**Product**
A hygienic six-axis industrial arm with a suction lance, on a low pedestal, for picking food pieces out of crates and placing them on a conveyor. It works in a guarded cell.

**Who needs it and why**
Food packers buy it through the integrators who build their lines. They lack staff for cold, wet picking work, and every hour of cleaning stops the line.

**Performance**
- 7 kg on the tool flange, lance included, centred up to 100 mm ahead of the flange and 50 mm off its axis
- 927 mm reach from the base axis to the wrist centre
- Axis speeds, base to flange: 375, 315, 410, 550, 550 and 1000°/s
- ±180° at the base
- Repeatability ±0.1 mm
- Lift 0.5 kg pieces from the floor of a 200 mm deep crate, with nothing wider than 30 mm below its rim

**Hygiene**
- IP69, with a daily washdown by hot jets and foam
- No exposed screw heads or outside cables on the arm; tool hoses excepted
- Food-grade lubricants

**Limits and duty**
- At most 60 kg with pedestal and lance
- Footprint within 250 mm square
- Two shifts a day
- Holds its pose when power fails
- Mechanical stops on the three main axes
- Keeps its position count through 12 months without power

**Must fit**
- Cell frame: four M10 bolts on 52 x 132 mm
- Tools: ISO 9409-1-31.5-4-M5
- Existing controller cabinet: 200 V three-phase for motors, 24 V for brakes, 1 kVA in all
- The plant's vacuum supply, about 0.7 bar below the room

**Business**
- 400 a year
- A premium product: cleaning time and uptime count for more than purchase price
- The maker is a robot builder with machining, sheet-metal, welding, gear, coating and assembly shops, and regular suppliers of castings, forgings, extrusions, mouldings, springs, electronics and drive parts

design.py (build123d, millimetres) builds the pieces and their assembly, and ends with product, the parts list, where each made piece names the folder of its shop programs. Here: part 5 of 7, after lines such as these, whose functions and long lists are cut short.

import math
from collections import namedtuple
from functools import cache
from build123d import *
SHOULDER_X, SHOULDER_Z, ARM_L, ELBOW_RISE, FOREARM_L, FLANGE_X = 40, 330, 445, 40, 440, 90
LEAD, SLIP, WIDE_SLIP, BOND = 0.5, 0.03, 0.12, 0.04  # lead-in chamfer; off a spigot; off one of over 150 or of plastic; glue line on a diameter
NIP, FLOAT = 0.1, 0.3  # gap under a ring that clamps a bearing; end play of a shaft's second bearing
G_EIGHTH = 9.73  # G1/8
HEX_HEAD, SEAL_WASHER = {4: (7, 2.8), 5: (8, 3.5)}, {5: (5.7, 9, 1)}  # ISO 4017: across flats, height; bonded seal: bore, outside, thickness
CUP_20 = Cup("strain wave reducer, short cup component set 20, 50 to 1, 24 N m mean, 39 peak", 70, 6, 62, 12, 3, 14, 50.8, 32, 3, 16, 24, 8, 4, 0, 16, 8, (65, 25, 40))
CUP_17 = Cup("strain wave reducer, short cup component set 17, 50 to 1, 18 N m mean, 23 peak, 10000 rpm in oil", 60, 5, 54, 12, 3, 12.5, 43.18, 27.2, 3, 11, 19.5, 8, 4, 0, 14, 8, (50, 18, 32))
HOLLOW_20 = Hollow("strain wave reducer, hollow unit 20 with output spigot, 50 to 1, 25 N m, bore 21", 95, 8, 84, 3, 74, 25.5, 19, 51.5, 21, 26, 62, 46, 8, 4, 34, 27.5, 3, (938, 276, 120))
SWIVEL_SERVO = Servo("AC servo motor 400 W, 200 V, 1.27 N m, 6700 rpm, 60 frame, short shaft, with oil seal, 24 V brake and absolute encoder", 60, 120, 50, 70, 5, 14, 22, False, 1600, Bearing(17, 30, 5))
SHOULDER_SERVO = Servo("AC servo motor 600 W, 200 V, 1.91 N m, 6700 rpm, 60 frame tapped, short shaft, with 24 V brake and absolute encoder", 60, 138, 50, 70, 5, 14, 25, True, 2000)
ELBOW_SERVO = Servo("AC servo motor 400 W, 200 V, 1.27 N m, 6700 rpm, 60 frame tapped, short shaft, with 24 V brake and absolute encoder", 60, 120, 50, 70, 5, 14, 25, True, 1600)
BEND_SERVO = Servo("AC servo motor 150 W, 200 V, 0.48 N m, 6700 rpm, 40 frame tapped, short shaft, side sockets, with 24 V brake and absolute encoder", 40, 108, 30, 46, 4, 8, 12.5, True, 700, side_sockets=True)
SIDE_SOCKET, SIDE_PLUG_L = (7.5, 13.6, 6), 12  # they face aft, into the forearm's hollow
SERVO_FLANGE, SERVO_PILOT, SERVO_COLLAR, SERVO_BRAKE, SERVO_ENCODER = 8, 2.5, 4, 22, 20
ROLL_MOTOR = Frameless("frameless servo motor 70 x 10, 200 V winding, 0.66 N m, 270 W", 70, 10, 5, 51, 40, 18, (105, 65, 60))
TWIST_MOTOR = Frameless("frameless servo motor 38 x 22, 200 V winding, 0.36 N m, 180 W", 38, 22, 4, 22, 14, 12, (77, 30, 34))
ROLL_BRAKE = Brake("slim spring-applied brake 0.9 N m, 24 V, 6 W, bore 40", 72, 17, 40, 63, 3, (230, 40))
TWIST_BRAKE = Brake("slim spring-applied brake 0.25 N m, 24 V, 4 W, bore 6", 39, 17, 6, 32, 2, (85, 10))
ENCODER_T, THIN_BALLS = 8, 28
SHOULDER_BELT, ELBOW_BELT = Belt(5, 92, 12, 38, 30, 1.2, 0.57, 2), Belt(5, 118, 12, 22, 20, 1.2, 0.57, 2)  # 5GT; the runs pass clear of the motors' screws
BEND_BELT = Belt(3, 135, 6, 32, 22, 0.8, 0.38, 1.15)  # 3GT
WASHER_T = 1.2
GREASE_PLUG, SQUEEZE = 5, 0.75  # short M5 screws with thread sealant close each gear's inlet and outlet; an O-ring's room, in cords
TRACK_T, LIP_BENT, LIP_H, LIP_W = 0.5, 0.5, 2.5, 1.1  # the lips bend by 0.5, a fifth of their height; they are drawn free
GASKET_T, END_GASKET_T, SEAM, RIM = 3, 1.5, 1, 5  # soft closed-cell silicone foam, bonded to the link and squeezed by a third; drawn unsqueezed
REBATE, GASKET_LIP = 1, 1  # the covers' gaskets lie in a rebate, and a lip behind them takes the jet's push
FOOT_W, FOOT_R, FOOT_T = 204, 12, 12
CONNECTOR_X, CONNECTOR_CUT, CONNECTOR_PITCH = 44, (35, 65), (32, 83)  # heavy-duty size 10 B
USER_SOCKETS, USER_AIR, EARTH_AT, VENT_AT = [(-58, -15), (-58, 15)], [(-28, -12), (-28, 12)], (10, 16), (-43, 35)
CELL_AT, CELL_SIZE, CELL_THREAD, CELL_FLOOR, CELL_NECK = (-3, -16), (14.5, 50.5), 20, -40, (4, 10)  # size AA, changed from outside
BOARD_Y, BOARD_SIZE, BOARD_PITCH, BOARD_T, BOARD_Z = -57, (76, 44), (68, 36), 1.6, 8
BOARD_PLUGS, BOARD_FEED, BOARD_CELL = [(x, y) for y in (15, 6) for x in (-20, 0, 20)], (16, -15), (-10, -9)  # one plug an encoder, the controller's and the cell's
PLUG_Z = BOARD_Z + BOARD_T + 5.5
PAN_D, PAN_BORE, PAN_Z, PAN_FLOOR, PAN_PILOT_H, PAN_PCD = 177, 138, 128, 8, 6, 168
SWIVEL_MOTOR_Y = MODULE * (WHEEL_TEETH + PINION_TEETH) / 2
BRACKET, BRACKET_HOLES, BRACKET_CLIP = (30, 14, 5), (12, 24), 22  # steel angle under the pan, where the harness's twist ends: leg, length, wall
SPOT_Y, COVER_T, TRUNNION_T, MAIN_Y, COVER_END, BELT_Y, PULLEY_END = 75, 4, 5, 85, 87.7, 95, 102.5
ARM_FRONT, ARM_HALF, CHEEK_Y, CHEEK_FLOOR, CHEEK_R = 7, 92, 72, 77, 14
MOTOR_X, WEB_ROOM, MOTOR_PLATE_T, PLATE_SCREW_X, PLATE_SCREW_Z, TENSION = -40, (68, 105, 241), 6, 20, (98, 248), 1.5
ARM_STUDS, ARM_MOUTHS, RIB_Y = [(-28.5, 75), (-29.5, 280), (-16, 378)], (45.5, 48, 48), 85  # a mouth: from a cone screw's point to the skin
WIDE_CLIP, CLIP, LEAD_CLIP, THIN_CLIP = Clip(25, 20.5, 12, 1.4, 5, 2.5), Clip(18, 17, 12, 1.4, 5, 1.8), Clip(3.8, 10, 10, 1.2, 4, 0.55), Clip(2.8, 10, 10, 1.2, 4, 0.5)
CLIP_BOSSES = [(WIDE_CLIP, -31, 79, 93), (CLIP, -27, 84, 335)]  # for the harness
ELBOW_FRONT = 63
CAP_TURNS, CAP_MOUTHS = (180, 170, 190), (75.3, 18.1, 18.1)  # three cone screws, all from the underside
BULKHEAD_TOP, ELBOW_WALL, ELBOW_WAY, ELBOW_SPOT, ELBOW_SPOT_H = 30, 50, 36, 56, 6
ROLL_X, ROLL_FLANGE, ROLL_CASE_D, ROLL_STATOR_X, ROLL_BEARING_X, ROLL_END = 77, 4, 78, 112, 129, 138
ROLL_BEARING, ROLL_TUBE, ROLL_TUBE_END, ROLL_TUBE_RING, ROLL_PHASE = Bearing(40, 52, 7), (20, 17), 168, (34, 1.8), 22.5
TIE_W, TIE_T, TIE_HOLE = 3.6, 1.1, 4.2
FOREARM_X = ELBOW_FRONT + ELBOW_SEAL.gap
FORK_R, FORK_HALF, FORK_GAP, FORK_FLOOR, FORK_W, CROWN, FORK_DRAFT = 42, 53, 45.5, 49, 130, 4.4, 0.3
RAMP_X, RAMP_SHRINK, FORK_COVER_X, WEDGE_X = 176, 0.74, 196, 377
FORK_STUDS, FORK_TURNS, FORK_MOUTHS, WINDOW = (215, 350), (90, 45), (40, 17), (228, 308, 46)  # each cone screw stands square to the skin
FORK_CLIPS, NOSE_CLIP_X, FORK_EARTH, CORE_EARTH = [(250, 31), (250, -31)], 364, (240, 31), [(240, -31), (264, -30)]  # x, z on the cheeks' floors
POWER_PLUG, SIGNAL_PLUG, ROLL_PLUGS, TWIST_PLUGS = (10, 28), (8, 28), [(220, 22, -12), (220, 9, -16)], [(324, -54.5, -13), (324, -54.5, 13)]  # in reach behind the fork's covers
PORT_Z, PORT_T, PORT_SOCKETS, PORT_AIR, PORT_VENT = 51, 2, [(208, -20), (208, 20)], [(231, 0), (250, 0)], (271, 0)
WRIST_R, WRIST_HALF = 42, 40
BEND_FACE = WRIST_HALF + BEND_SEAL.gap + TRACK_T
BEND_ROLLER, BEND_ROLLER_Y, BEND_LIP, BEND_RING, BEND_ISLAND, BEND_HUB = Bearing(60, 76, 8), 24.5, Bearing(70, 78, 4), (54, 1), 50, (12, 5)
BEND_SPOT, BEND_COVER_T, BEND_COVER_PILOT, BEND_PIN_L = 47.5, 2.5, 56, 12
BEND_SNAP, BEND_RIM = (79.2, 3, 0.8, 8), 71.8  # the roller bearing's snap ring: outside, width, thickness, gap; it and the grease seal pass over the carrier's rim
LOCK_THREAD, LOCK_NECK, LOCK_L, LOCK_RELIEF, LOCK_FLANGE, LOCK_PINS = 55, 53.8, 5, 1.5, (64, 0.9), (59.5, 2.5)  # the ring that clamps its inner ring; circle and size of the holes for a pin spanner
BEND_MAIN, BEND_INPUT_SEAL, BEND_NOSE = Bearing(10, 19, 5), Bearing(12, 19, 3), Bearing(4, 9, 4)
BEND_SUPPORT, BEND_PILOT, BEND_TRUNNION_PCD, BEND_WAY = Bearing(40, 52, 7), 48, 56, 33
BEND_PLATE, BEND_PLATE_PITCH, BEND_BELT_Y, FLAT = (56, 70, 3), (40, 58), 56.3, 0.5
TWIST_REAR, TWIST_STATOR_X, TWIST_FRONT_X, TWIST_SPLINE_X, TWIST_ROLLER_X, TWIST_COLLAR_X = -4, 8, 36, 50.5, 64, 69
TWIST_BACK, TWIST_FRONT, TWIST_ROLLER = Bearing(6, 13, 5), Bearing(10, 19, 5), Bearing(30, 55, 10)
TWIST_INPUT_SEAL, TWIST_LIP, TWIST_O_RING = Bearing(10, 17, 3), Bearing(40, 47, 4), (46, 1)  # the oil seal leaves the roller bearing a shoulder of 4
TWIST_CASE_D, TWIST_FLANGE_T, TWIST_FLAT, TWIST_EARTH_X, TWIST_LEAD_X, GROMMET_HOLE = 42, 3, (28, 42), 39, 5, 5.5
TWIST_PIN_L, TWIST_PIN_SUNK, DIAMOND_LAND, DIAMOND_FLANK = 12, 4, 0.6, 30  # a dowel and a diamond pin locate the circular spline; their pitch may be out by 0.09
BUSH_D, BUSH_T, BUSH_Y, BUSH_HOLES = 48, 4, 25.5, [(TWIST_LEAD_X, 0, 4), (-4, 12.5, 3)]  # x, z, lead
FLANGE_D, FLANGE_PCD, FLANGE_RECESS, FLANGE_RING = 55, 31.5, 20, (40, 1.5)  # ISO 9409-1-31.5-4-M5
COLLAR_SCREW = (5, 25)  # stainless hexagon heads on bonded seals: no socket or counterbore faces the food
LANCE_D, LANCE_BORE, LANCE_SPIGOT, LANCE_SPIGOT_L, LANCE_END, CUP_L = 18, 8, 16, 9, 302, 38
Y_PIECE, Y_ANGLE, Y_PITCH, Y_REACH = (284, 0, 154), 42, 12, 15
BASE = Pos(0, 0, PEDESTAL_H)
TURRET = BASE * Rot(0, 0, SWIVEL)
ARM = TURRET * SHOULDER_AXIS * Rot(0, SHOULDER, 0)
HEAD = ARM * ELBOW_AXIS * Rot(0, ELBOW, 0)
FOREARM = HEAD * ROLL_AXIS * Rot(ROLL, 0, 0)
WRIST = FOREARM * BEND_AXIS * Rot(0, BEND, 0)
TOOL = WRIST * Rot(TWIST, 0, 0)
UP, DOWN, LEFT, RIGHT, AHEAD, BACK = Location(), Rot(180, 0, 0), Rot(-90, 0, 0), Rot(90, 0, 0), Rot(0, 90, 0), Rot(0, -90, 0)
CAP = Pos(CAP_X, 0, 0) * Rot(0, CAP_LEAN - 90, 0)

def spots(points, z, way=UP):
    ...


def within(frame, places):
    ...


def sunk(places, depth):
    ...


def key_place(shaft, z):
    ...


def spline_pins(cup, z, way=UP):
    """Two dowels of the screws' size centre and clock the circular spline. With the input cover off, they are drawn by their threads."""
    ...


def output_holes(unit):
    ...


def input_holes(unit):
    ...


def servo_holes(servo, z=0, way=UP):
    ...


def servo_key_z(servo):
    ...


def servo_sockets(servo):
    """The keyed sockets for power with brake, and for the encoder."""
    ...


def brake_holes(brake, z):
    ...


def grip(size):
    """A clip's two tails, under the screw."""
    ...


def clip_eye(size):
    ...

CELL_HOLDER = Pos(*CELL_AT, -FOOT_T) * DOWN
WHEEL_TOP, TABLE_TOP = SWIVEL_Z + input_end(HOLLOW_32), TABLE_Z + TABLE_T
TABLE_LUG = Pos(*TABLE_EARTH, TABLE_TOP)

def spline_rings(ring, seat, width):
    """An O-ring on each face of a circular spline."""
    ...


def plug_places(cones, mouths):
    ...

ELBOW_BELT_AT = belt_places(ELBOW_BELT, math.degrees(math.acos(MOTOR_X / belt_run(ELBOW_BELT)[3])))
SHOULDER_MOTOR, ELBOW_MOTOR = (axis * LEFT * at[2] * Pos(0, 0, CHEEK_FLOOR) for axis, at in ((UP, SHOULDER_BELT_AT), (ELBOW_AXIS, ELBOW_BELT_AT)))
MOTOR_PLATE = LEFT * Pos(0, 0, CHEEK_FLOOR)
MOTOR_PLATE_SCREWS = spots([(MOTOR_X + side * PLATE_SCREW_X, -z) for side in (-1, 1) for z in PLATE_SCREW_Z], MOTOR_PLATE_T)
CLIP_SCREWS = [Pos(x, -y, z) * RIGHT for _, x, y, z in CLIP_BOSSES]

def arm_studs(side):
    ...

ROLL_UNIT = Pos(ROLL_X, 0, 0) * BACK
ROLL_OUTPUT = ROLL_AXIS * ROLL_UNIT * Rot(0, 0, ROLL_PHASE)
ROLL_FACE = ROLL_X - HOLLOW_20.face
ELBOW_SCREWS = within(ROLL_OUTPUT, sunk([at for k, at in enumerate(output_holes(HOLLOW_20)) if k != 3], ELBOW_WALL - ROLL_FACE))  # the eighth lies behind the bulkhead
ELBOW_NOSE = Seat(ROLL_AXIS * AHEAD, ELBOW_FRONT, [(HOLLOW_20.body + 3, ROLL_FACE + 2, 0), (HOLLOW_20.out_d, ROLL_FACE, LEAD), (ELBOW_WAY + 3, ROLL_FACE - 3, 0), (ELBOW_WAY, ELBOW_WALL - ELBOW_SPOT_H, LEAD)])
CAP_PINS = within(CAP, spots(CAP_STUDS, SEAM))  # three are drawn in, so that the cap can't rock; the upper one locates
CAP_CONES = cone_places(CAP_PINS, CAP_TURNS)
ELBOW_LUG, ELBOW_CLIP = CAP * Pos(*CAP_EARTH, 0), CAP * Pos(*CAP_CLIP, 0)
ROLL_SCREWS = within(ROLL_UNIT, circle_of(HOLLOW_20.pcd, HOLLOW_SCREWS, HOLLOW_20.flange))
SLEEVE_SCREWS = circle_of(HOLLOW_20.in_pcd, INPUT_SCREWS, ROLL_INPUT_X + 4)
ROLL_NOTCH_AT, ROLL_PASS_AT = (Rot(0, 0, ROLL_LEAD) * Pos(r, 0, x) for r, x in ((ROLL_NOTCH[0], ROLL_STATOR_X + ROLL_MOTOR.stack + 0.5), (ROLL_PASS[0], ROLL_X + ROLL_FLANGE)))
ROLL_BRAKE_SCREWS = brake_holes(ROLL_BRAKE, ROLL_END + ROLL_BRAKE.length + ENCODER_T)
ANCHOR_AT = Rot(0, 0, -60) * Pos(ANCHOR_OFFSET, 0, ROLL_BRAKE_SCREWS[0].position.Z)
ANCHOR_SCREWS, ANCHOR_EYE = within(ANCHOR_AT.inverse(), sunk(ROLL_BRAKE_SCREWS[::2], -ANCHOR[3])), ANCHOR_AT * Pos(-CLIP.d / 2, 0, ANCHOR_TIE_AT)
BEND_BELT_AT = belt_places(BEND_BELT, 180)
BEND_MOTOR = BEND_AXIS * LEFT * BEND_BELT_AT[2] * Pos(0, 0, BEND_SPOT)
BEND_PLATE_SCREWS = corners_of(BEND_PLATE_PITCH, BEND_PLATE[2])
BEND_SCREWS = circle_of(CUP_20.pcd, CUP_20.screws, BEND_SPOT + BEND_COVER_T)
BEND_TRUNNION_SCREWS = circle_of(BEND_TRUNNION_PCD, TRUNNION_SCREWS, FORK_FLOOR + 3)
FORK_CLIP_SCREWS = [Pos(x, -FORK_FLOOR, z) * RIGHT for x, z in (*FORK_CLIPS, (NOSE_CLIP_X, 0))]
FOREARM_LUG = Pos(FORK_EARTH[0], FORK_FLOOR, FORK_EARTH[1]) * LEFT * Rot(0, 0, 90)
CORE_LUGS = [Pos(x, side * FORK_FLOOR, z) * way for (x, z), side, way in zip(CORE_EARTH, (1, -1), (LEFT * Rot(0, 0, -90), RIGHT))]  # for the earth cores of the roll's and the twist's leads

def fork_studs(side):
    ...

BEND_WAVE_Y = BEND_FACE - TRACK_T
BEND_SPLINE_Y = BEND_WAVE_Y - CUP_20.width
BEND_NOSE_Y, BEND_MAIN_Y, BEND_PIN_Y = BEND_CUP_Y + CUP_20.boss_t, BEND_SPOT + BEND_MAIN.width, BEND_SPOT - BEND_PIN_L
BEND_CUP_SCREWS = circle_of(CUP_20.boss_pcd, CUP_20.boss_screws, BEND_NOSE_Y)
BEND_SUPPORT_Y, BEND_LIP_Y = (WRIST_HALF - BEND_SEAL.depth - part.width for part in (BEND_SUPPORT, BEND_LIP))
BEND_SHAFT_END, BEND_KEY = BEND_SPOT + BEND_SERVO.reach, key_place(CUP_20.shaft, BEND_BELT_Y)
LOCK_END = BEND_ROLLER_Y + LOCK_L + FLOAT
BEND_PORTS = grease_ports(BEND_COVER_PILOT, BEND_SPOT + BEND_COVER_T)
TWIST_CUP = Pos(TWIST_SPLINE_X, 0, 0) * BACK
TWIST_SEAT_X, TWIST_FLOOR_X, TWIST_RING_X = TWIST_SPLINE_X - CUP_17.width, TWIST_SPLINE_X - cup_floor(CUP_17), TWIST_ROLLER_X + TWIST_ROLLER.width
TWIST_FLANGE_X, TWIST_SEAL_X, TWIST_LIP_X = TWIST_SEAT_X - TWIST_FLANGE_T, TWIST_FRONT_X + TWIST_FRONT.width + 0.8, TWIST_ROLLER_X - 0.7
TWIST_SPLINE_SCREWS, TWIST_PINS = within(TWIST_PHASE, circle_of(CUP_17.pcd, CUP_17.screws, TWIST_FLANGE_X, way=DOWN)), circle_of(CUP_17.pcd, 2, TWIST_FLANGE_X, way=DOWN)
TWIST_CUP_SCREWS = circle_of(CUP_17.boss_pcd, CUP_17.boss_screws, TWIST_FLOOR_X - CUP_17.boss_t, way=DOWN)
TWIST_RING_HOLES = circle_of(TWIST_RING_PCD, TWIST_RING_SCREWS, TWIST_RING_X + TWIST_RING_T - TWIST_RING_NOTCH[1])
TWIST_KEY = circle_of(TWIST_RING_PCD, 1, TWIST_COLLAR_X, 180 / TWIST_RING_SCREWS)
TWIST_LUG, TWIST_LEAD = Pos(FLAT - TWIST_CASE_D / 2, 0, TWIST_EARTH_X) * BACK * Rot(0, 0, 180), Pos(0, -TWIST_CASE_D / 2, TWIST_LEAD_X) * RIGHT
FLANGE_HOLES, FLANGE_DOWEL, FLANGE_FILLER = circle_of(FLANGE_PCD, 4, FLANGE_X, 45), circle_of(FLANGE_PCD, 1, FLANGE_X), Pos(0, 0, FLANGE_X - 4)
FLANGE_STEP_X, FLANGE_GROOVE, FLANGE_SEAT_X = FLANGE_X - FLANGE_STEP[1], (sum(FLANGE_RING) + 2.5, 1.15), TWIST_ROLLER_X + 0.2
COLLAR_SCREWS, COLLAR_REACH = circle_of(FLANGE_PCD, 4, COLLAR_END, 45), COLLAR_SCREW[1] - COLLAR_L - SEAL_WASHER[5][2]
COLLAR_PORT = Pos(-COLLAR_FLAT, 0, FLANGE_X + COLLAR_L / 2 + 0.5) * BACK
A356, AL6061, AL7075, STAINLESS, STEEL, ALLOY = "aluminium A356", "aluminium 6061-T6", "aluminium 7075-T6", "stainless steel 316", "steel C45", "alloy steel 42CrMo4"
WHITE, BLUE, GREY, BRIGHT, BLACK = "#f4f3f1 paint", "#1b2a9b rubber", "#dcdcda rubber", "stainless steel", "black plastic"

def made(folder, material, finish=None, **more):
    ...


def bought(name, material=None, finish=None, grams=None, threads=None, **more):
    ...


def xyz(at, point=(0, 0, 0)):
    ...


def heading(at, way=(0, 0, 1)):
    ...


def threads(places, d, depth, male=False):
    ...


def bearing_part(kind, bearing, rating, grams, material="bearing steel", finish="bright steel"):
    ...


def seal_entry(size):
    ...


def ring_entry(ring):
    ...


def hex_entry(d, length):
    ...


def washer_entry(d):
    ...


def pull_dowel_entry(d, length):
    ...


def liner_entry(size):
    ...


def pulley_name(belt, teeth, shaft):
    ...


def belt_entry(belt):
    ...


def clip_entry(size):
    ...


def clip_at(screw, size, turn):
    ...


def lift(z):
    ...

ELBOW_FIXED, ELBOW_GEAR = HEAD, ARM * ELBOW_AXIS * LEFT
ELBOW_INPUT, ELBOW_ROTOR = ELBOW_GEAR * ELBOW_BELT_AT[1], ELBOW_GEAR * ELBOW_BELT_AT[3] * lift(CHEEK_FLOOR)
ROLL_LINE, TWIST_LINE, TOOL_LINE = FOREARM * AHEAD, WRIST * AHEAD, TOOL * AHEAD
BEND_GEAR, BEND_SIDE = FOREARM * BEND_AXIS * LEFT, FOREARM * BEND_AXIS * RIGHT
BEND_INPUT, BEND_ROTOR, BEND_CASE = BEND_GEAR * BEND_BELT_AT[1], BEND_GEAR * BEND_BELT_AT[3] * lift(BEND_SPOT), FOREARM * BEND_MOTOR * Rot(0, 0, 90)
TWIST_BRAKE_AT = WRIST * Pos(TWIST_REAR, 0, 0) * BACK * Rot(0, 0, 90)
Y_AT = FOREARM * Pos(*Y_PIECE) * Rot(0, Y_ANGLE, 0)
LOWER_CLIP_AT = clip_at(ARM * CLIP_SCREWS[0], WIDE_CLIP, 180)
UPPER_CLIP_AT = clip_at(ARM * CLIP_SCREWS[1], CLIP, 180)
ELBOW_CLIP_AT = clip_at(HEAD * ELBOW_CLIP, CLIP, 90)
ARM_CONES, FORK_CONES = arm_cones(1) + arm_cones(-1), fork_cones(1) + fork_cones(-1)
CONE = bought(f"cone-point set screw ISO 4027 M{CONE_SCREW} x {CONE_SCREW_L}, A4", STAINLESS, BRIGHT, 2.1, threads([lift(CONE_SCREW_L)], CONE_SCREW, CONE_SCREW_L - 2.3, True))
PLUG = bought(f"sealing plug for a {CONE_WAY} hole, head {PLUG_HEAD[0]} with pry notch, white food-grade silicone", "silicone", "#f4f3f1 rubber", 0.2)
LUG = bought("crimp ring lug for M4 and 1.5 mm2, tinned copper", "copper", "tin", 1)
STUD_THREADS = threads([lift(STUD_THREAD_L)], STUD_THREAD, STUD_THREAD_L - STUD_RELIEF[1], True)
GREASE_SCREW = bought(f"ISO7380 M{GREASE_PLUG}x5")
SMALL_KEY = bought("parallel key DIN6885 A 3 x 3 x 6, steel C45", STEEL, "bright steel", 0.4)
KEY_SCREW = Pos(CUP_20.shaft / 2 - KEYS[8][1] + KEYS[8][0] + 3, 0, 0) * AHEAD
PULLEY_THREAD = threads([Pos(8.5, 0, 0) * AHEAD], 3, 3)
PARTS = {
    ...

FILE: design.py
    "Elbow motor housing": ("arm", [ARM * ELBOW_MOTOR],
                            bought(ELBOW_SERVO.name, "aluminium", "black paint", 0.2 * ELBOW_SERVO.grams, threads(servo_holes(ELBOW_SERVO), ELBOW_SERVO.screw, SERVO_FLANGE))),
    "Elbow motor stator": ("arm", [ARM * ELBOW_MOTOR], bought(ELBOW_SERVO.name, "copper", "copper", 0.35 * ELBOW_SERVO.grams)),
    "Elbow motor brake": ("arm", [ARM * ELBOW_MOTOR], bought(ELBOW_SERVO.name, "steel", "grey steel", 0.22 * ELBOW_SERVO.grams)),
    "Elbow motor encoder": ("arm", [ARM * ELBOW_MOTOR], bought(ELBOW_SERVO.name, "PBT-GF30", "#b3261e plastic", 0.05 * ELBOW_SERVO.grams)),
    "Elbow motor rotor": ("elbow rotor", [ELBOW_ROTOR], bought(ELBOW_SERVO.name, "steel", "bright steel", 0.18 * ELBOW_SERVO.grams, threads([lift(ELBOW_SERVO.reach)], 5, 12))),
    "Elbow motor screw": ("arm", within(ARM * ELBOW_MOTOR, servo_holes(ELBOW_SERVO, MOTOR_PLATE_T)), bought("ISO7380 M5x12")),
    "Elbow motor key": ("elbow rotor", [ELBOW_ROTOR * key_place(14, servo_key_z(ELBOW_SERVO))], bought("parallel key DIN6885 A 5 x 5 x 12, steel C45", STEEL, "bright steel", 2.2)),
    "Elbow motor pulley": ("elbow rotor", [ELBOW_ROTOR * lift(BELT_Y - CHEEK_FLOOR)], bought(pulley_name(ELBOW_BELT, ELBOW_BELT.motor_teeth, 14), "aluminium", "aluminium", 21)),
    "Elbow motor washer": ("elbow rotor", [ELBOW_ROTOR * lift(PULLEY_END - CHEEK_FLOOR)], bought("large or penny washer M5, 20 x 1.2, zinc steel", "mild steel", "zinc steel", 2.75)),
    "Elbow motor end screw": ("elbow rotor", [ELBOW_ROTOR * lift(PULLEY_END - CHEEK_FLOOR + WASHER_T)], bought("ISO7380 M5x10")),
    "Elbow belt": ("arm", [ELBOW_GEAR * ELBOW_BELT_AT[0] * lift(BELT_Y)], belt_entry(ELBOW_BELT)),
    # Plate and covers of the lower arm; the elbow's cap
    "Motor plate": ("arm", [ARM * MOTOR_PLATE], made("motor_plate", AL6061)),
    "Motor plate screw": ("arm", within(ARM * MOTOR_PLATE, MOTOR_PLATE_SCREWS), bought("ISO7380 M5x16")),
    "Lower clip": ("arm", [LOWER_CLIP_AT], clip_entry(WIDE_CLIP)),
    "Lower clip liner": ("arm", [LOWER_CLIP_AT * clip_eye(WIDE_CLIP)], liner_entry(WIDE_CLIP)),
    "Upper clip": ("arm", [UPPER_CLIP_AT], clip_entry(CLIP)),
    "Upper clip liner": ("arm", [UPPER_CLIP_AT * clip_eye(CLIP)], liner_entry(CLIP)),
    "Clip screw": ("arm", within(ARM, sunk(CLIP_SCREWS, -grip(CLIP))), bought("ISO7380 M5x8")),
    "Left arm cover": ("arm", [ARM], made("left_arm_cover", A356, WHITE)),
    "Right arm cover": ("arm", [ARM], made("right_arm_cover", A356, WHITE)),
    "Arm gasket": ("arm", [ARM * RIGHT * lift(y) for y in (REBATE - ARM_HALF - GASKET_T, ARM_HALF - REBATE)], made("arm_gasket", "foam", GREY)),
    "Arm stud": ("arm", within(ARM, arm_studs(1) + arm_studs(-1)), made("draw_stud", STAINLESS, threads=STUD_THREADS)),
    "Arm cone screw": ("arm", within(ARM, ARM_CONES), CONE),
    "Arm plug": ("arm", within(ARM, plug_places(ARM_CONES, 2 * ARM_MOUTHS)), PLUG),
    "Elbow cap": ("elbow", [HEAD * CAP], made("elbow_cap", A356, WHITE)),
    "Cap gasket": ("elbow", [HEAD * CAP * lift(-REBATE)], made("cap_gasket", "foam", GREY)),

    "Cap stud": ("elbow", within(HEAD, CAP_PINS), made("draw_stud", STAINLESS, threads=STUD_THREADS)),
    "Cap cone screw": ("elbow", within(HEAD, CAP_CONES), CONE),
    "Cap plug": ("elbow", within(HEAD, plug_places(CAP_CONES, CAP_MOUTHS)), PLUG),
    "Elbow earth lug": ("elbow", [HEAD * ELBOW_LUG], LUG),
    "Elbow earth screw": ("elbow", [HEAD * ELBOW_LUG * lift(0.8)], bought("ISO4762 M4x6")),
    "Elbow clip": ("elbow", [ELBOW_CLIP_AT], clip_entry(CLIP)),
    "Elbow clip liner": ("elbow", [ELBOW_CLIP_AT * clip_eye(CLIP)], liner_entry(CLIP)),
    "Elbow clip screw": ("elbow", [HEAD * ELBOW_CLIP * lift(grip(CLIP))], bought("ISO7380 M5x8")),
    # Roll
    "Forearm": ("forearm", [FOREARM], made("forearm", A356, WHITE)),
    "Roll seal": ("forearm", [FOREARM * BACK * lift(-FOREARM_X)], made("elbow_seal", "rubber FKM", BLUE)),
    "Roll track": ("elbow", [HEAD * ELBOW_NOSE.at * lift(ELBOW_FRONT) * DOWN], made("elbow_track", STAINLESS)),
    "Roll reducer housing": ("forearm", [FOREARM * ROLL_UNIT], bought(HOLLOW_20.name, "alloy steel", "grey steel", HOLLOW_20.grams[0])),
    "Roll reducer output": ("elbow", [HEAD * ROLL_OUTPUT],
                            bought(HOLLOW_20.name, "bearing steel", "bright steel", HOLLOW_20.grams[1], threads(output_holes(HOLLOW_20), HOLLOW_20.out_screw, 1.8 * HOLLOW_20.out_screw))),
    "Roll reducer input": ("roll rotor", [FOREARM * ROLL_UNIT], bought(HOLLOW_20.name, "alloy steel", "bright steel", HOLLOW_20.grams[2], threads(input_holes(HOLLOW_20), HOLLOW_20.in_screw, 5.2))),
    "Roll reducer screw": ("forearm", within(FOREARM, ROLL_SCREWS), bought("ISO4762 M3x20")),
    "Roll output screw": ("elbow", within(HEAD, ELBOW_SCREWS), bought("ISO4762 M4x14")),
    "Roll tube": ("elbow", [HEAD * ELBOW_NOSE.at], made("roll_tube", "acetal (POM)", "white plastic")),
    "Roll tube ring": ("elbow", [HEAD * ELBOW_NOSE.at * lift(ROLL_FACE - 0.75)], bought("ORING 34x1.8", "rubber FKM")),
    "Roll housing": ("forearm", [ROLL_LINE], made("roll_housing", AL6061)),
    "Roll sleeve": ("roll rotor", [ROLL_LINE], made("roll_sleeve", STEEL)),
    "Roll sleeve screw": ("roll rotor", within(ROLL_LINE, SLEEVE_SCREWS), bought("ISO4762 M3x8")),
    "Roll stator": ("forearm", [ROLL_LINE * lift(ROLL_STATOR_X)], bought(ROLL_MOTOR.name, "electrical steel", "grey steel", ROLL_MOTOR.grams[0])),
    "Roll windings": ("forearm", [ROLL_LINE * lift(ROLL_STATOR_X)], bought(ROLL_MOTOR.name, "copper", "copper", ROLL_MOTOR.grams[1])),
    "Roll magnet rotor": ("roll rotor", [ROLL_LINE * lift(ROLL_STATOR_X)], bought(ROLL_MOTOR.name, "steel", "nickel", ROLL_MOTOR.grams[2])),
    "Roll bearing inner ring": ("roll rotor", [ROLL_LINE * lift(ROLL_BEARING_X)], bearing_part("thin section", ROLL_BEARING, "radial, 3.4 kN, sealed 2RZ, greased", 13.3)),
    "Roll bearing outer ring": ("forearm", [ROLL_LINE * lift(ROLL_BEARING_X)], bearing_part("thin section", ROLL_BEARING, "radial, 3.4 kN, sealed 2RZ, greased", 15.1)),
    "Roll bearing balls": ("forearm", [ROLL_LINE * lift(ROLL_BEARING_X)], bearing_part("thin section", ROLL_BEARING, "radial, 3.4 kN, sealed 2RZ, greased", 3.5, "steel balls in a brass cage", "brass")),
    "Roll brake": ("forearm", [ROLL_LINE * lift(ROLL_END)], bought(ROLL_BRAKE.name, "steel", "blackened steel", ROLL_BRAKE.grams[0])),
    "Roll brake disc": ("roll rotor", [ROLL_LINE * lift(ROLL_END)], bought(ROLL_BRAKE.name, "steel", "grey steel", ROLL_BRAKE.grams[1])),
    "Roll encoder": ("forearm", [ROLL_LINE * lift(ROLL_END) * lift(ROLL_BRAKE.length)], bought("hollow absolute multi-turn encoder, bore 40, 5 V", "PBT-GF30", "#b3261e plastic", 35)),
    "Roll encoder ring": ("roll rotor", [ROLL_LINE * lift(ROLL_END) * lift(ROLL_BRAKE.length)], bought("hollow absolute multi-turn encoder, bore 40, 5 V", "steel", "bright steel", 25)),
    "Roll brake screw": ("forearm", [ROLL_LINE * ROLL_BRAKE_SCREWS[1]], bought("ISO4762 M3x30")),
    "Harness anchor": ("forearm", [ROLL_LINE * ANCHOR_AT], made("harness_anchor", AL6061)),
    "Anchor screw": ("forearm", within(ROLL_LINE * ANCHOR_AT, ANCHOR_SCREWS), bought("ISO4762 M3x35")),
    "Anchor liner": ("forearm", [ROLL_LINE * ANCHOR_EYE], liner_entry(CLIP)),
    "Anchor tie": ("forearm", [ROLL_LINE * ANCHOR_EYE], bought(f"cable tie {TIE_W} x 140, heat-stabilised nylon, tail cut off", "PA6", BLACK, 0.4, flexible=True)),
    # Ports and covers of the forearm
    "Port plate": ("forearm", [FOREARM * lift(PORT_Z)], made("port_plate", STAINLESS)),
    "Port socket": ("forearm", within(FOREARM, spots(PORT_SOCKETS, PORT_Z + PORT_T)),
                    bought("sealed M12 panel socket, 8 pins, front mount M16 x 1.5, with hygienic cap", STAINLESS, BRIGHT, 45, threads([UP], 16, FOOT_T, True))),
    "Port air fitting": ("forearm", within(FOREARM, spots(PORT_AIR, PORT_Z + PORT_T)),
                         bought("push-in bulkhead fitting G1/8, with O-ring, 6 mm tube outside and 4 mm inside, stainless, 10 bar", STAINLESS, BRIGHT, 18, threads([UP], G_EIGHTH, 12, True))),
    "Test plug": ("forearm", within(FOREARM, spots([PORT_VENT], PORT_Z + PORT_T)), bought("plug G1/8 with seal, smooth round head 18 mm without socket, stainless", STAINLESS, BRIGHT, 16, threads([UP], G_EIGHTH, 9, True))),
    "Fork cover": ("forearm", [FOREARM, FOREARM * DOWN], made("fork_cover", A356, WHITE)),
    "Fork gasket": ("forearm", [FOREARM * RIGHT * lift(y) for y in (REBATE - FORK_HALF - GASKET_T, FORK_HALF - REBATE)], made("fork_gasket", "foam", GREY)),
    "Fork end gasket": ("forearm", [FOREARM * way * Plane.YZ.offset(FORK_COVER_X).location for way in (UP, DOWN)], made("fork_end_gasket", "foam", GREY)),
    "Fork stud": ("forearm", [FOREARM * fork_studs(side)[0] for side in (1, -1)], made("draw_stud", STAINLESS, threads=STUD_THREADS)),
    "Nose stud": ("forearm", [FOREARM * fork_studs(side)[1] for side in (1, -1)], made("long_draw_stud", STAINLESS, threads=STUD_THREADS)),
    "Fork cone screw": ("forearm", within(FOREARM, FORK_CONES), CONE),
    "Fork plug": ("forearm", within(FOREARM, plug_places(FORK_CONES, 2 * FORK_MOUTHS)), PLUG),
    "Fork clip": ("forearm", [clip_at(FOREARM * at, LEAD_CLIP, turn) for at, turn in zip(FORK_CLIP_SCREWS[1:], (-90, 90))], clip_entry(LEAD_CLIP)),
    "Encoder lead clip": ("forearm", [clip_at(FOREARM * FORK_CLIP_SCREWS[0], THIN_CLIP, 90), clip_at(FOREARM * FORK_CLIP_SCREWS[2] * lift(grip(LEAD_CLIP)), THIN_CLIP, -90)], clip_entry(THIN_CLIP)),
    "Fork clip screw": ("forearm", within(FOREARM, sunk(FORK_CLIP_SCREWS[:2], -grip(LEAD_CLIP))), bought("ISO7380 M4x8")),
    "Nose clip screw": ("forearm", [FOREARM * FORK_CLIP_SCREWS[2] * lift(2 * grip(LEAD_CLIP))], bought("ISO7380 M4x10")),
    "Forearm earth lug": ("forearm", [FOREARM * FOREARM_LUG], LUG),
    "Forearm earth screw": ("forearm", [FOREARM * FOREARM_LUG * lift(0.8)], bought("ISO4762 M4x6")),
    "Core earth lug": ("forearm", within(FOREARM, CORE_LUGS), bought("crimp ring lug for M4 and 0.25 to 0.5 mm2, tinned copper", "copper", "tin", 0.7)),
    "Core earth screw": ("forearm", within(FOREARM, sunk(CORE_LUGS, -0.8)), bought("ISO7380 M4x6")),
    "Motor lead plug": ("forearm", [FOREARM * Pos(*at[0]) * AHEAD for at in (ROLL_PLUGS, TWIST_PLUGS)],
                        bought("keyed in-line plug and socket, 5 poles and earth, 250 V 5 A, crimp contacts, 10 x 28 mated", "PA6-GF30", BLACK, 4)),
    "Encoder lead plug": ("forearm", [FOREARM * Pos(*at[1]) * AHEAD for at in (ROLL_PLUGS, TWIST_PLUGS)],
                          bought("keyed in-line plug and socket, 5 poles, 30 V 1 A, crimp contacts, 8 x 28 mated", "PA6-GF30", BLACK, 2)),
    # Bend
    "Wrist": ("wrist", [WRIST], made("wrist", A356, WHITE)),
    "Bend seal": ("wrist", [WRIST * way * lift(WRIST_HALF) for way in (LEFT, RIGHT)], made("bend_seal", "rubber FKM", BLUE)),
    "Bend track": ("forearm", [BEND_SIDE * lift(BEND_FACE - TRACK_T)], made("bend_track", STAINLESS)),
    "Bend gear track": ("forearm", [BEND_GEAR * lift(BEND_FACE - TRACK_T)], made("bend_gear_track", STAINLESS)),
    "Bend carrier": ("forearm", [BEND_GEAR], made("bend_carrier", STEEL, threads=threads([lift(LOCK_END)], LOCK_THREAD, LOCK_L))),
    "Bend roller inner ring": ("forearm", [BEND_GEAR * lift(BEND_ROLLER_Y)], bearing_part("crossed roller", BEND_ROLLER, "slim, one-piece rings, 5.7 kN", 42)),
    "Bend roller outer ring": ("wrist", [BEND_GEAR * lift(BEND_ROLLER_Y)], bearing_part("crossed roller", BEND_ROLLER, "slim, one-piece rings, 5.7 kN", 48)),
    "Bend lock ring": ("forearm", [BEND_GEAR], made("bend_lock_ring", STEEL, threads=threads([lift(BEND_ROLLER_Y + LOCK_L)], LOCK_THREAD, LOCK_L - LOCK_RELIEF, True))),
    "Bend snap ring": ("wrist", [WRIST * LEFT * lift(BEND_LIP_Y - BEND_SNAP[2])], made("bend_snap_ring", "spring steel", "bright steel", flexible=True)),
    "Bend grease seal": ("wrist", [WRIST * LEFT * lift(BEND_LIP_Y + BEND_LIP.width) * DOWN], seal_entry(BEND_LIP)),
    "Bend hub": ("wrist", [WRIST * LEFT], made("bend_hub", STEEL)),
    "Bend circular spline": ("forearm", [BEND_GEAR * lift(BEND_SPLINE_Y)], bought(CUP_20.name, "cast iron", "grey steel", CUP_20.grams[0])),
    "Bend spline O-ring": ("forearm", within(BEND_GEAR, spline_rings(BEND_RING, BEND_SPLINE_Y, CUP_20.width)), ring_entry(BEND_RING)),
    "Bend spline dowel": ("forearm", within(BEND_GEAR, spline_pins(CUP_20, BEND_PIN_Y)), pull_dowel_entry(CUP_20.screw, BEND_PIN_L)),
    "Bend flexspline": ("wrist", [WRIST * LEFT * lift(BEND_SPLINE_Y)], bought(CUP_20.name, "alloy steel", "bright steel", CUP_20.grams[1])),
    "Bend wave generator": ("bend input", [BEND_INPUT * lift(BEND_SPLINE_Y)], bought(CUP_20.name, "bearing steel", "bright steel", CUP_20.grams[2])),
    "Bend cup screw": ("wrist", within(WRIST * LEFT, BEND_CUP_SCREWS), bought("ISO4762 M4x10")),
    "Bend shaft": ("bend input", [BEND_INPUT], made("bend_shaft", ALLOY)),
    "Bend shaft key": ("bend input", [BEND_INPUT * BEND_KEY], SMALL_KEY),
    "Bend nose bearing inner ring": ("bend input", [BEND_GEAR * lift(BEND_NOSE_Y - BEND_NOSE.width)], bought("BEARING 684")),
    "Bend nose bearing outer ring": ("wrist", [BEND_GEAR * lift(BEND_NOSE_Y - BEND_NOSE.width)], bought("BEARING 684")),
    "Bend input bearing inner ring": ("bend input", [BEND_GEAR * lift(BEND_SPOT)], bought("BEARING 6800")),
    "Bend input bearing outer ring": ("forearm", [BEND_GEAR * lift(BEND_SPOT)], bought("BEARING 6800")),
    "Bend input cover": ("forearm", [BEND_GEAR], made("bend_input_cover", AL7075)),
    "Bend input seal": ("forearm", [BEND_GEAR * lift(BEND_WAVE_Y + FLOAT + BEND_INPUT_SEAL.width) * DOWN], seal_entry(BEND_INPUT_SEAL)),
    "Bend grease plug": ("forearm", within(BEND_GEAR, BEND_PORTS), GREASE_SCREW),
    "Bend spline screw": ("forearm", within(BEND_GEAR, BEND_SCREWS), bought("ISO10642 M3x16")),
    "Bend gear pulley": ("bend input", [BEND_INPUT * lift(BEND_BELT_Y)], bought(pulley_name(BEND_BELT, BEND_BELT.gear_teeth, 8) + ", recessed on one side", "aluminium", "aluminium", 13, PULLEY_THREAD)),
    "Bend gear set screw": ("bend input", [BEND_INPUT * lift(BEND_BELT_Y) * KEY_SCREW], bought("ISO4026 M3x3")),
    "Bend support inner ring": ("forearm", [BEND_SIDE * lift(BEND_SUPPORT_Y)], bearing_part("thin section", BEND_SUPPORT, "radial, 3.4 kN", 13.3)),
    "Bend support outer ring": ("wrist", [BEND_SIDE * lift(BEND_SUPPORT_Y)], bearing_part("thin section", BEND_SUPPORT, "radial, 3.4 kN", 15.1)),
    "Bend support balls": ("wrist", [BEND_SIDE * lift(BEND_SUPPORT_Y)], bearing_part("thin section", BEND_SUPPORT, "radial, 3.4 kN", 3.5, "steel balls in a brass cage", "brass")),
    "Lead bush": ("wrist", [WRIST * RIGHT * lift(BUSH_Y)], made("lead_bush", "rubber NBR", "black rubber")),
    "Bend trunnion": ("forearm", [BEND_SIDE], made("bend_trunnion", AL7075)),
    "Bend trunnion screw": ("forearm", within(BEND_SIDE, BEND_TRUNNION_SCREWS), bought("ISO7380 M3x8")),
    "Bend plate": ("forearm", [FOREARM * BEND_MOTOR], made("bend_plate", "mild steel S235", "zinc steel")),
    "Bend plate screw": ("forearm", within(FOREARM * BEND_MOTOR, BEND_PLATE_SCREWS), bought("ISO7380 M4x8")),
    "Bend motor housing": ("forearm", [BEND_CASE], bought(BEND_SERVO.name, "aluminium", "black paint", 0.2 * BEND_SERVO.grams, threads(servo_holes(BEND_SERVO), BEND_SERVO.screw, SERVO_FLANGE))),
    "Bend motor stator": ("forearm", [BEND_CASE], bought(BEND_SERVO.name, "copper", "copper", 0.35 * BEND_SERVO.grams)),
    "Bend motor brake": ("forearm", [BEND_CASE], bought(BEND_SERVO.name, "steel", "grey steel", 0.22 * BEND_SERVO.grams)),
    "Bend motor encoder": ("forearm", [BEND_CASE], bought(BEND_SERVO.name, "PBT-GF30", "#b3261e plastic", 0.05 * BEND_SERVO.grams)),
    "Bend motor plug": ("forearm", within(BEND_CASE, servo_sockets(BEND_SERVO)), bought(BEND_SERVO.name, "PA6-GF30", BLACK, 2)),
    "Bend motor rotor": ("bend rotor", [BEND_ROTOR], bought(BEND_SERVO.name, "steel", "bright steel", 0.18 * BEND_SERVO.grams)),
    "Bend motor screw": ("forearm", within(BEND_CASE, servo_holes(BEND_SERVO, BEND_PLATE[2])), bought("ISO7380 M4x8")),
    "Bend motor key": ("bend rotor", [BEND_ROTOR * key_place(8, servo_key_z(BEND_SERVO))], SMALL_KEY),
    "Bend motor pulley": ("bend rotor", [BEND_ROTOR * lift(BEND_BELT_Y - BEND_SPOT)], bought(pulley_name(BEND_BELT, BEND_BELT.motor_teeth, 8), "aluminium", "aluminium", 6, PULLEY_THREAD)),
    "Bend motor set screw": ("bend rotor", [BEND_ROTOR * lift(BEND_BELT_Y - BEND_SPOT) * KEY_SCREW], bought("ISO4026 M3x3")),
    "Bend belt": ("forearm", [BEND_GEAR * BEND_BELT_AT[0] * lift(BEND_BELT_Y)], belt_entry(BEND_BELT)),
    # Twist
    "Twist case": ("wrist", [TWIST_LINE], made("twist_case", AL7075)),
    "Twist input seal": ("wrist", [TWIST_LINE * lift(TWIST_SEAL_X)], seal_entry(TWIST_INPUT_SEAL)),
    "Twist grommet": ("wrist", [TWIST_LINE * TWIST_LEAD], bought(f"push-in grommet for a {GROMMET_HOLE} hole and a 4 mm lead, one flange, NBR", "rubber NBR", "black rubber", 0.1)),
    "Twist earth lug": ("wrist", [TWIST_LINE * TWIST_LUG], bought("crimp ring lug for M3 and 0.25 to 0.5 mm2, tinned copper", "copper", "tin", 0.5)),
    "Twist earth screw": ("wrist", [TWIST_LINE * TWIST_LUG * lift(0.8)], bought("ISO7380 M3x6")),
    "Twist front case": ("wrist", [TWIST_LINE], made("twist_front_case", AL7075)),
    "Twist oil seal": ("wrist", [TWIST_LINE * lift(TWIST_LIP_X) * DOWN], seal_entry(TWIST_LIP)),
    "Twist case dowel": ("wrist", within(TWIST_LINE, sunk(TWIST_KEY, 4)), bought("ISO2338 3x8")),
    "Twist end plate": ("wrist", [TWIST_LINE * Rot(0, 0, 90)], made("twist_end_plate", AL7075)),
    "Twist shaft": ("twist rotor", [TWIST_LINE * Rot(0, 0, 180)], made("twist_shaft", ALLOY)),
    "Twist stator": ("wrist", [TWIST_LINE * lift(TWIST_STATOR_X)], bought(TWIST_MOTOR.name, "electrical steel", "grey steel", TWIST_MOTOR.grams[0])),
    "Twist windings": ("wrist", [TWIST_LINE * lift(TWIST_STATOR_X)], bought(TWIST_MOTOR.name, "copper", "copper", TWIST_MOTOR.grams[1])),
    "Twist magnet rotor": ("twist rotor", [TWIST_LINE * lift(TWIST_STATOR_X)], bought(TWIST_MOTOR.name, "steel", "nickel", TWIST_MOTOR.grams[2])),
    "Twist front bearing inner ring": ("twist rotor", [TWIST_LINE * lift(TWIST_FRONT_X)], bought("BEARING 6800")),
    "Twist front bearing outer ring": ("wrist", [TWIST_LINE * lift(TWIST_FRONT_X)], bought("BEARING 6800")),
    "Twist rear bearing inner ring": ("twist rotor", [TWIST_LINE * lift(TWIST_REAR + 1)], bought("BEARING 686")),
    "Twist rear bearing outer ring": ("wrist", [TWIST_LINE * lift(TWIST_REAR + 1)], bought("BEARING 686")),
    "Twist brake": ("wrist", [TWIST_BRAKE_AT], bought(TWIST_BRAKE.name, "steel", "blackened steel", TWIST_BRAKE.grams[0])),
    "Twist brake disc": ("twist rotor", [TWIST_BRAKE_AT], bought(TWIST_BRAKE.name, "steel", "grey steel", TWIST_BRAKE.grams[1])),
    "Twist encoder": ("wrist", [TWIST_BRAKE_AT * lift(TWIST_BRAKE.length)], bought("absolute multi-turn kit encoder, bore 6, 5 V", "PBT-GF30", "#b3261e plastic", 12)),
    "Twist encoder ring": ("twist rotor", [TWIST_BRAKE_AT * lift(TWIST_BRAKE.length)], bought("absolute multi-turn kit encoder, bore 6, 5 V", "steel", "bright steel", 6)),
    "Twist brake screw": ("wrist", within(TWIST_BRAKE_AT, brake_holes(TWIST_BRAKE, TWIST_BRAKE.length + ENCODER_T)), bought("ISO4762 M2x30")),
    "Twist circular spline": ("wrist", [WRIST * TWIST_CUP * Rot(0, 0, -180 / CUP_17.screws)], bought(CUP_17.name, "cast iron", "grey steel", CUP_17.grams[0])),
    "Twist spline O-ring": ("wrist", within(TWIST_LINE, spline_rings(TWIST_O_RING, TWIST_SEAT_X, CUP_17.width)), ring_entry(TWIST_O_RING)),
    "Twist spline dowel": ("wrist", within(TWIST_LINE, sunk(TWIST_PINS[:1], TWIST_PIN_L)), bought(f"ISO2338 {CUP_17.screw}x{TWIST_PIN_L}")),
    "Twist diamond pin": ("wrist", within(TWIST_LINE, sunk(TWIST_PINS[1:], TWIST_PIN_L)),
                          bought(f"diamond locating pin, shank {CUP_17.screw} m6 x {TWIST_PIN_SUNK}, head {CUP_17.screw - SLIP:g} x {TWIST_PIN_L - TWIST_PIN_SUNK}, hardened and ground", "bearing steel", "bright steel", 0.5)),
    "Twist flexspline": ("tool", [TOOL * TWIST_CUP], bought(CUP_17.name, "alloy steel", "bright steel", CUP_17.grams[1])),
    "Twist wave generator": ("twist rotor", [WRIST * TWIST_CUP], bought(CUP_17.name, "bearing steel", "bright steel", CUP_17.grams[2])),
    "Twist spline screw": ("wrist", within(TWIST_LINE, TWIST_SPLINE_SCREWS), bought("ISO7380 M3x12")),
    "Tool flange": ("tool", [TOOL_LINE], made("tool_flange", STAINLESS)),
    "Twist oil plug": ("tool", [TOOL_LINE * FLANGE_FILLER], bought(f"ISO4026 M{GREASE_PLUG}x5")),
    "Twist disc": ("tool", [TOOL_LINE], made("twist_disc", STEEL)),
    "Twist cup screw": ("tool", within(TOOL_LINE, TWIST_CUP_SCREWS), bought("ISO4762 M4x16")),
    "Twist roller inner ring": ("tool", [TWIST_LINE * lift(TWIST_ROLLER_X)], bearing_part("crossed roller", TWIST_ROLLER, "split outer ring, 8.36 kN", 49)),
    "Twist roller outer ring": ("wrist", [TWIST_LINE * lift(TWIST_ROLLER_X)], bearing_part("crossed roller", TWIST_ROLLER, "split outer ring, 8.36 kN", 71)),
    "Twist clamp ring": ("wrist", [TWIST_LINE], made("twist_clamp_ring", AL7075)),
    "Twist ring screw": ("wrist", within(TWIST_LINE, TWIST_RING_HOLES), bought("ISO7380 M3x16")),
    "Flange seal": ("wrist", [TWIST_LINE], made("flange_seal", "rubber FKM", BLUE)),
    "Flange O-ring": ("tool", [TOOL_LINE * lift(FLANGE_STEP_X - FLANGE_GROOVE[1] + FLANGE_RING[1] / 2)], bought("ORING 40x1.5", "rubber EPDM")),
    # Suction lance
    "Lance collar": ("tool", [TOOL_LINE], made("lance_collar", STAINLESS)),
    "Collar dowel": ("tool", within(TOOL_LINE, sunk(FLANGE_DOWEL, 5)), bought("dowel pin ISO 2338 5 m6 x 10, stainless A4", STAINLESS, BRIGHT, 1.5)),
    "Collar seal washer": ("tool", within(TOOL_LINE, COLLAR_SCREWS), washer_entry(5)),
    "Collar screw": ("tool", within(TOOL_LINE, sunk(COLLAR_SCREWS, -SEAL_WASHER[5][2])), hex_entry(*COLLAR_SCREW)),
    "Lance tube": ("tool", [TOOL_LINE], made("lance_tube", STAINLESS)),
    "Lance fitting": ("tool", [TOOL_LINE * COLLAR_PORT], bought("push-in fitting G1/8, 8 mm tube, straight, for vacuum", "PBT-GF30", BLACK, 11, threads([UP], G_EIGHTH, 6, True))),
    "Cup fitting": ("tool", [TOOL_LINE * lift(LANCE_END)],
                    bought("bellows suction cup 26 mm, 2.5 folds, food-grade silicone, G1/8 male, 18 N", STAINLESS, BRIGHT, 14, threads([UP], G_EIGHTH, 7.5, True))),
    "Suction cup": ("tool", [TOOL_LINE * lift(LANCE_END)], bought("bellows suction cup 26 mm, 2.5 folds, food-grade silicone, G1/8 male, 18 N", "silicone", "#12a05a rubber", 6)),
    # The Y piece hangs in its three hoses; it is counted with the forearm
    "Y piece": ("forearm", [Y_AT], bought("push-in Y connector, two 6 mm tubes to one 8 mm", "PBT-GF30", BLACK, 9)),
}


def places(name):
    return PARTS[name][1]


def copies(*names):
    """A name stands for all its copies; a copy or a group stands for itself."""
    return [copy for name in names for copy in ([f"{name}-{k + 1}" for k in range(len(places(name)))] if name in PARTS else [name])]


# The harness. Its trunk runs through these stations (body, point, direction); each lead keeps its own lane in it

FRAMES = {"base": BASE, "turret": TURRET, "arm": ARM, "elbow": HEAD, "forearm": FOREARM, "wrist": WRIST, "tool": TOOL}
X, Y, Z, AFT, RIGHTWARD = (1, 0, 0), (0, 1, 0), (0, 0, 1), (-1, 0, 0), (0, -1, 0)
CLIPPED = [(x + size.reach, -y - size.t - size.d / 2, z) for size, x, y, z in CLIP_BOSSES]
TRUNK = [("base", (0, 0, PAN_Z - BRACKET[0]), Z), ("turret", (0, 0, TABLE_TOP), Z), ("turret", (5, -14, 260), (0.25, -0.5, 0.85)), ("turret", (24, -22, 298), (0.45, -0.2, 0.9)),
         ("turret", (37, -50, 327), (0.1, -1, 0)), ("arm", (-1, -72, -2), RIGHTWARD), ("arm", (-2, -97, 24), Z), ("arm", (-7, -94, 68), (-0.15, 0, 1)), ("arm", CLIPPED[0], Z),
         ("arm", (-15, -94, 170), Z), ("arm", (-11, -94, 280), Z), ("arm", CLIPPED[1], Z), ("arm", (0, -95, 378), (0.1, 0, 1)), ("arm", (0, -97, ARM_L - 24), Z), ("arm", (0, -73, ARM_L), Y),
         ("elbow", (0, -50, 0), Y), ("elbow", (-28, -27, 0), AFT), ("elbow", xyz(ELBOW_CLIP, (0, -CLIP.reach, CLIP.t + CLIP.d / 2)), heading(CAP, X)), ("elbow", (-31, -19, 63), (1, 0.3, 0)),
         ("elbow", (20, -5, 44), (1, 0.25, -0.25)), ("elbow", (ELBOW_WALL, 0, ELBOW_RISE), X), ("elbow", (ROLL_TUBE_END - 20, 0, ELBOW_RISE), X), ("forearm", xyz(AHEAD * ANCHOR_EYE, (0, 0, CLIP.width / 4)), X)]
TABLE_BRANCH, ARM_BRANCH, ELBOW_BRANCH = 2, 9, 18  # leads leave it after so many stations

# Each line's place in the packed bundle: up to the lower arm's motors, and beyond them
LANES = {"shoulder": [(-5.6, -2)], "shoulder encoder": [(-6.9, 2.3)], "elbow": [(-0.9, -5.8)], "elbow encoder": [(-5.1, 5.4)], "turret earth": [(-0.6, 7.7)],
         "roll": [(6.7, 1.6), (5.2, -0.1)], "roll encoder": [(5.5, 5), (4.3, 3.8)], "bend": [(2.4, 6.5), (1, 5.1)], "bend encoder": [(-0.8, 5), (-4.2, 3.8)],
         "twist": [(-3.2, 2.4), (-5.2, 0.5)], "twist encoder": [(-1.1, -1.3), (-3.6, -4.4)], "signals": [(4.1, -5.6), (-0.2, -5.2)], "Ethernet": [(6.5, -2.4), (3.6, -3.8)],
         "air 1": [(0.7, 1.7), (1.4, 1.1)], "air 2": [(2.4, -2), (-1.7, -1.5)], "elbow earth": [(-3, 7.1), (-2.2, 5.6)], "forearm earth": [(3.7, 2.9), (-1.3, 2.9)]}


def station(body, point, way):
    return [body, xyz(FRAMES[body], point), heading(FRAMES[body], way)]


def lane(name, count=len(TRUNK)):
    """The trunk's stations, moved aside without twisting the bundle."""
    across, before, stations = [Vector(heading(TURRET, way)) for way in (X, Y)], Vector(Z), []
    for k, (body, point, way) in enumerate(station(*s) for s in TRUNK[:count]):
        way, (u, v) = Vector(way), LANES[name][k >= ARM_BRANCH]
        if before.cross(way).length > 1e-6:
            across = [side.rotate(Axis((0, 0, 0), before.cross(way)), before.get_angle(way)) for side in across]
        stations.append([body, [round(c, 3) for c in Vector(point) + across[0] * u + across[1] * v], list(way)])
        before = way
    return stations


def cable(d, finish, *runs):
    return {"d": d, "finish": finish, "through": [s for run in runs for s in run]}


def on(body, *stations):
    return [station(body, point, way) for point, way in stations]


def contact(column, row):
    """A lead leaves the back of the robot connector."""
    return on("base", ((CONNECTOR_X + 9 * column, 9 * row, 2), Z))


def board_plug(k):
    x, y = BOARD_PLUGS[k]
    return on("base", ((x, BOARD_Y + y, PLUG_Z), Z))


def motor_plug(motor, servo, k):
    x, y, z = xyz(motor * servo_sockets(servo)[k])
    return on("arm", ((x, y - 6, z), Y), ((x, y, z), Y))


def lug_end(body, lug, d=4):
    return [station(body, xyz(lug, (3.5 * d, 0, d / 2)), heading(lug, AFT))]


def plug_end(places, k, end):
    """Of a motor lead's plug (0) or an encoder lead's (1): its rear (-1) or its front (1)."""
    x, y, z = places[k]
    return x + end * (POWER_PLUG, SIGNAL_PLUG)[k][1] / 2, y, z


def bend_plug(k):
    plug = places("Bend motor plug")[k]
    return [["forearm", xyz(plug, (0, 0, SIDE_PLUG_L)), heading(plug * DOWN)]]


def fork_clip(k):
    """The twist's motor lead (0) or encoder lead (1), in its clip beside the window."""
    (x, z), size = FORK_CLIPS[1 - k], (LEAD_CLIP, THIN_CLIP)[k]
    return (x, -FORK_FLOOR - size.t - size.d / 2, z + (1 - 2 * k) * size.reach), X


def nose_clip(k):
    size = (LEAD_CLIP, THIN_CLIP)[k]
    return (NOSE_CLIP_X, -FORK_FLOOR - k * grip(LEAD_CLIP) - size.t - size.d / 2, (2 * k - 1) * size.reach), X


def in_bush(k):
    x, z, _ = BUSH_HOLES[k]
    return ((x, -BUSH_Y - BUSH_T, z), Y), ((x, -BUSH_Y, z), Y)


POWER, ENCODER, EARTH, AIR, DATA, HOSE = "#e07818 rubber", "#2e8b3c rubber", "#b8c820 rubber", "#d8dce0 plastic", "black rubber", "#1456c8 plastic"
SWIVEL_PLUG_Y, SWIVEL_PLUG_Z = SWIVEL_MOTOR_Y - 0.17 * SWIVEL_SERVO.size, PAN_Z - SWIVEL_SERVO.length + 3
PORT_TOP, ROLL_LEAD_END = PORT_Z + PORT_T, xyz(AHEAD * ROLL_NOTCH_AT, (0, 0, 3))


def harness():
    inside = [
        cable(6, POWER, contact(-1, -2), on("base", ((27, 0, 21), (-0.45, 1, 0)), ((15, 31, SWIVEL_PLUG_Z), (-0.3, 1, -0.1)), ((13, SWIVEL_PLUG_Y, SWIVEL_PLUG_Z), Y))),  # swivel
        cable(3, ENCODER, board_plug(0), on("base", ((-19, -20, 38), Y), ((-13, SWIVEL_PLUG_Y, SWIVEL_PLUG_Z), Y))),
        cable(6, POWER, contact(-1, 1), lane("shoulder", ARM_BRANCH), motor_plug(SHOULDER_MOTOR, SHOULDER_SERVO, 0)),  # shoulder
        cable(3, ENCODER, board_plug(1), lane("shoulder encoder", ARM_BRANCH), motor_plug(SHOULDER_MOTOR, SHOULDER_SERVO, 1)),
        cable(6, POWER, contact(1, 1), lane("elbow", ARM_BRANCH), on("arm", ((-30, -100, 145), (-0.3, 0, 1))), motor_plug(ELBOW_MOTOR, ELBOW_SERVO, 0)),  # elbow
        cable(3, ENCODER, board_plug(2), lane("elbow encoder", ARM_BRANCH), on("arm", ((-14, -82.5, 150), Z)), motor_plug(ELBOW_MOTOR, ELBOW_SERVO, 1)),
        cable(4, POWER, contact(0, 2), lane("roll"), on("forearm", (plug_end(ROLL_PLUGS, 0, -1), X))),  # roll
        cable(4, POWER, on("forearm", (plug_end(ROLL_PLUGS, 0, 1), X), ((250, 23, 2), Z), ((236, 24, 16), AFT), ((164, 28, 28), AFT), ((142, 27.5, 27.5), AFT), (ROLL_LEAD_END, AFT))),
        cable(2, POWER, on("forearm", ((164, 28, 28), AFT), ((ROLL_END + 9, 20, 30), (-1, -1, -0.6)))),
        cable(3, ENCODER, board_plug(3), lane("roll encoder"), on("forearm", (plug_end(ROLL_PLUGS, 1, -1), X))),
        cable(3, ENCODER, on("forearm", (plug_end(ROLL_PLUGS, 1, 1), X), ((249, 11, 0), Z), ((234, 11, 17), AFT), ((ROLL_END + ROLL_BRAKE.length + ENCODER_T + 2, 0, ROLL_BRAKE.pcd / 2 - 3), AFT))),
        cable(4, POWER, contact(0, 0), lane("bend"), bend_plug(1)),  # bend
        cable(3, ENCODER, board_plug(4), lane("bend encoder"), bend_plug(0)),
        cable(4, POWER, contact(1, -1), lane("twist"), on("forearm", ((226, -30, -16), (0.6, -1, -0.2)), fork_clip(0), ((280, -55, -22), X), (plug_end(TWIST_PLUGS, 0, -1), X))),  # twist
        cable(4, POWER, on("forearm", (plug_end(TWIST_PLUGS, 0, 1), X), nose_clip(0), ((428, -56, -30), X), ((FOREARM_L, -55.5, -18), Z), ((FOREARM_L, -43, -5), Y)),
              on("wrist", *in_bush(0), (xyz(AHEAD * TWIST_LEAD, (0, 0, -2)), Y))),
        cable(2, POWER, on("wrist", ((TWIST_LEAD_X - 2, -24, 1), (-1, 0, 0.5)), ((TWIST_REAR - 9, -17, 10), (-0.6, 0.8, -0.3)))),
        cable(3, ENCODER, board_plug(5), lane("twist encoder"), on("forearm", ((226, -30, 16), (0.6, -1, 0.2)), fork_clip(1), ((280, -55, 22), X), (plug_end(TWIST_PLUGS, 1, -1), X))),
        cable(3, ENCODER, on("forearm", (plug_end(TWIST_PLUGS, 1, 1), X), nose_clip(1), ((438, -56, 26), X), ((450, -55, 15), (0, 0, -1)), ((451, -45, 5), Y)),
              on("wrist", *in_bush(1), ((-13, -16, 17), (-1, 0, 0.4)), ((-21, -15, 18), AFT), ((-31, -15, 5), (0, 0, -1)))),
        cable(5, DATA, contact(0, -3), on("base", ((38, -50, 38), (-0.6, -1, 0)), ((BOARD_FEED[0], BOARD_Y + BOARD_FEED[1], PLUG_Z), (0, 0, -1)))),  # supply and data of the six encoders
        cable(2.5, DATA, on("base", (xyz(CELL_HOLDER, (0, 0, CELL_FLOOR - 4)), Z), ((-6, -40, 52), RIGHTWARD), ((BOARD_CELL[0], BOARD_Y + BOARD_CELL[1], PLUG_Z), (0, 0, -1)))),  # the cell's pair
        cable(2.4, EARTH, contact(-1, -3), on("base", ((25, -25, 13), (-1, 0.5, 0)), ((14, -10, 5), (-0.4, 1, -0.4)), ((EARTH_AT[0], EARTH_AT[1] - 14, 2), Y))),
        cable(2.4, EARTH, contact(1, -3), lane("turret earth", TABLE_BRANCH), on("turret", ((-8, 22, 240), (-0.6, 0.8, 0)), ((-42, 34, 236), (-1, -0.2, -0.3))), lug_end("turret", TABLE_LUG * Rot(0, 0, 90))),
        cable(2.4, EARTH, contact(1, 3), lane("elbow earth", ELBOW_BRANCH), on("elbow", (xyz(ELBOW_LUG, (27, -14, 9)), Y)), lug_end("elbow", ELBOW_LUG)),
        cable(2.4, EARTH, contact(0, 3), lane("forearm earth"), on("forearm", ((214, 26, 4), (1, 0.6, -0.2)), ((238, 42, 2), (0.3, 1, 0.4))), lug_end("forearm", FOREARM_LUG)),
        # the earth cores of the two frameless motors' leads
        cable(1.5, EARTH, on("forearm", (plug_end(ROLL_PLUGS, 0, 1), X), ((243, 38, -5), (0, 1, 0.1))), lug_end("forearm", CORE_LUGS[0])),
        cable(1.5, EARTH, on("forearm", (plug_end(TWIST_PLUGS, 0, -1), AFT), ((294, -51, -24), (-1, 0, -0.7))), lug_end("forearm", CORE_LUGS[1])),
        cable(1.5, EARTH, on("wrist", ((TWIST_LEAD_X + 2, -24, 1), (0.3, 0, 1)), ((11, -16, 18), (0.2, 0.8, 0.6))), lug_end("wrist", AHEAD * TWIST_LUG, 3)),
        *(cable(4, AIR, on("base", ((*start, 10), Z)), lane(name), on("forearm", ((x - 22, y, 6), X), ((x, y, PORT_TOP - 22), Z))) for start, (x, y), name in zip(USER_AIR, PORT_AIR, ("air 1", "air 2"))),
        *(cable(4, DATA, on("base", ((*start, 8), Z)), lane(name), on("forearm", ((x, y, PORT_TOP - 20), Z))) for start, (x, y), name in zip(USER_SOCKETS, PORT_SOCKETS, ("signals", "Ethernet")))]
    outside = [
        *(cable(6, HOSE, on("forearm", ((x, y, PORT_TOP + 12), Z), ((x + 3, y, 97), (0.25, 0, 1))), [["forearm", xyz(Y_AT, (side * Y_PITCH / 2, 0, 4 - Y_REACH)), heading(Y_AT)]])
          for (x, y), side in zip(PORT_AIR, (-1, 1))),
        cable(8, HOSE, [["forearm", xyz(Y_AT, (0, 0, Y_REACH - 4)), heading(Y_AT)]],
              on("forearm", ((390, 0, 217), (1, 0, 0.1)), ((495, 0, 177), (1, 0, -0.95)), ((552, 0, 45), (0.08, 0, -1)), ((531, 0, -55), (-0.5, 0, -1))),
              [["tool", xyz(TOOL_LINE * COLLAR_PORT, (0, 0, 14)), heading(TOOL_LINE * COLLAR_PORT * DOWN)]])]
    return inside + outside


# Order of assembly

def first(*names):
    return {"put": copies(*names)}


def put(frame, travel, *names):
    """They come in against the frame's z."""
    return {"put": copies(*names), "from": heading(frame), "travel": travel}


def each(travel, *names):
    """Each comes in along its own axis; those that are parallel go in together."""
    ways = {}
    for name in names:
        for copy, at in zip(copies(name), places(name)):
            ways.setdefault(tuple(round(v, 3) for v in heading(at)), (at, []))[1].append(copy)
    return [put(at, travel, *together) for at, together in ways.values()]
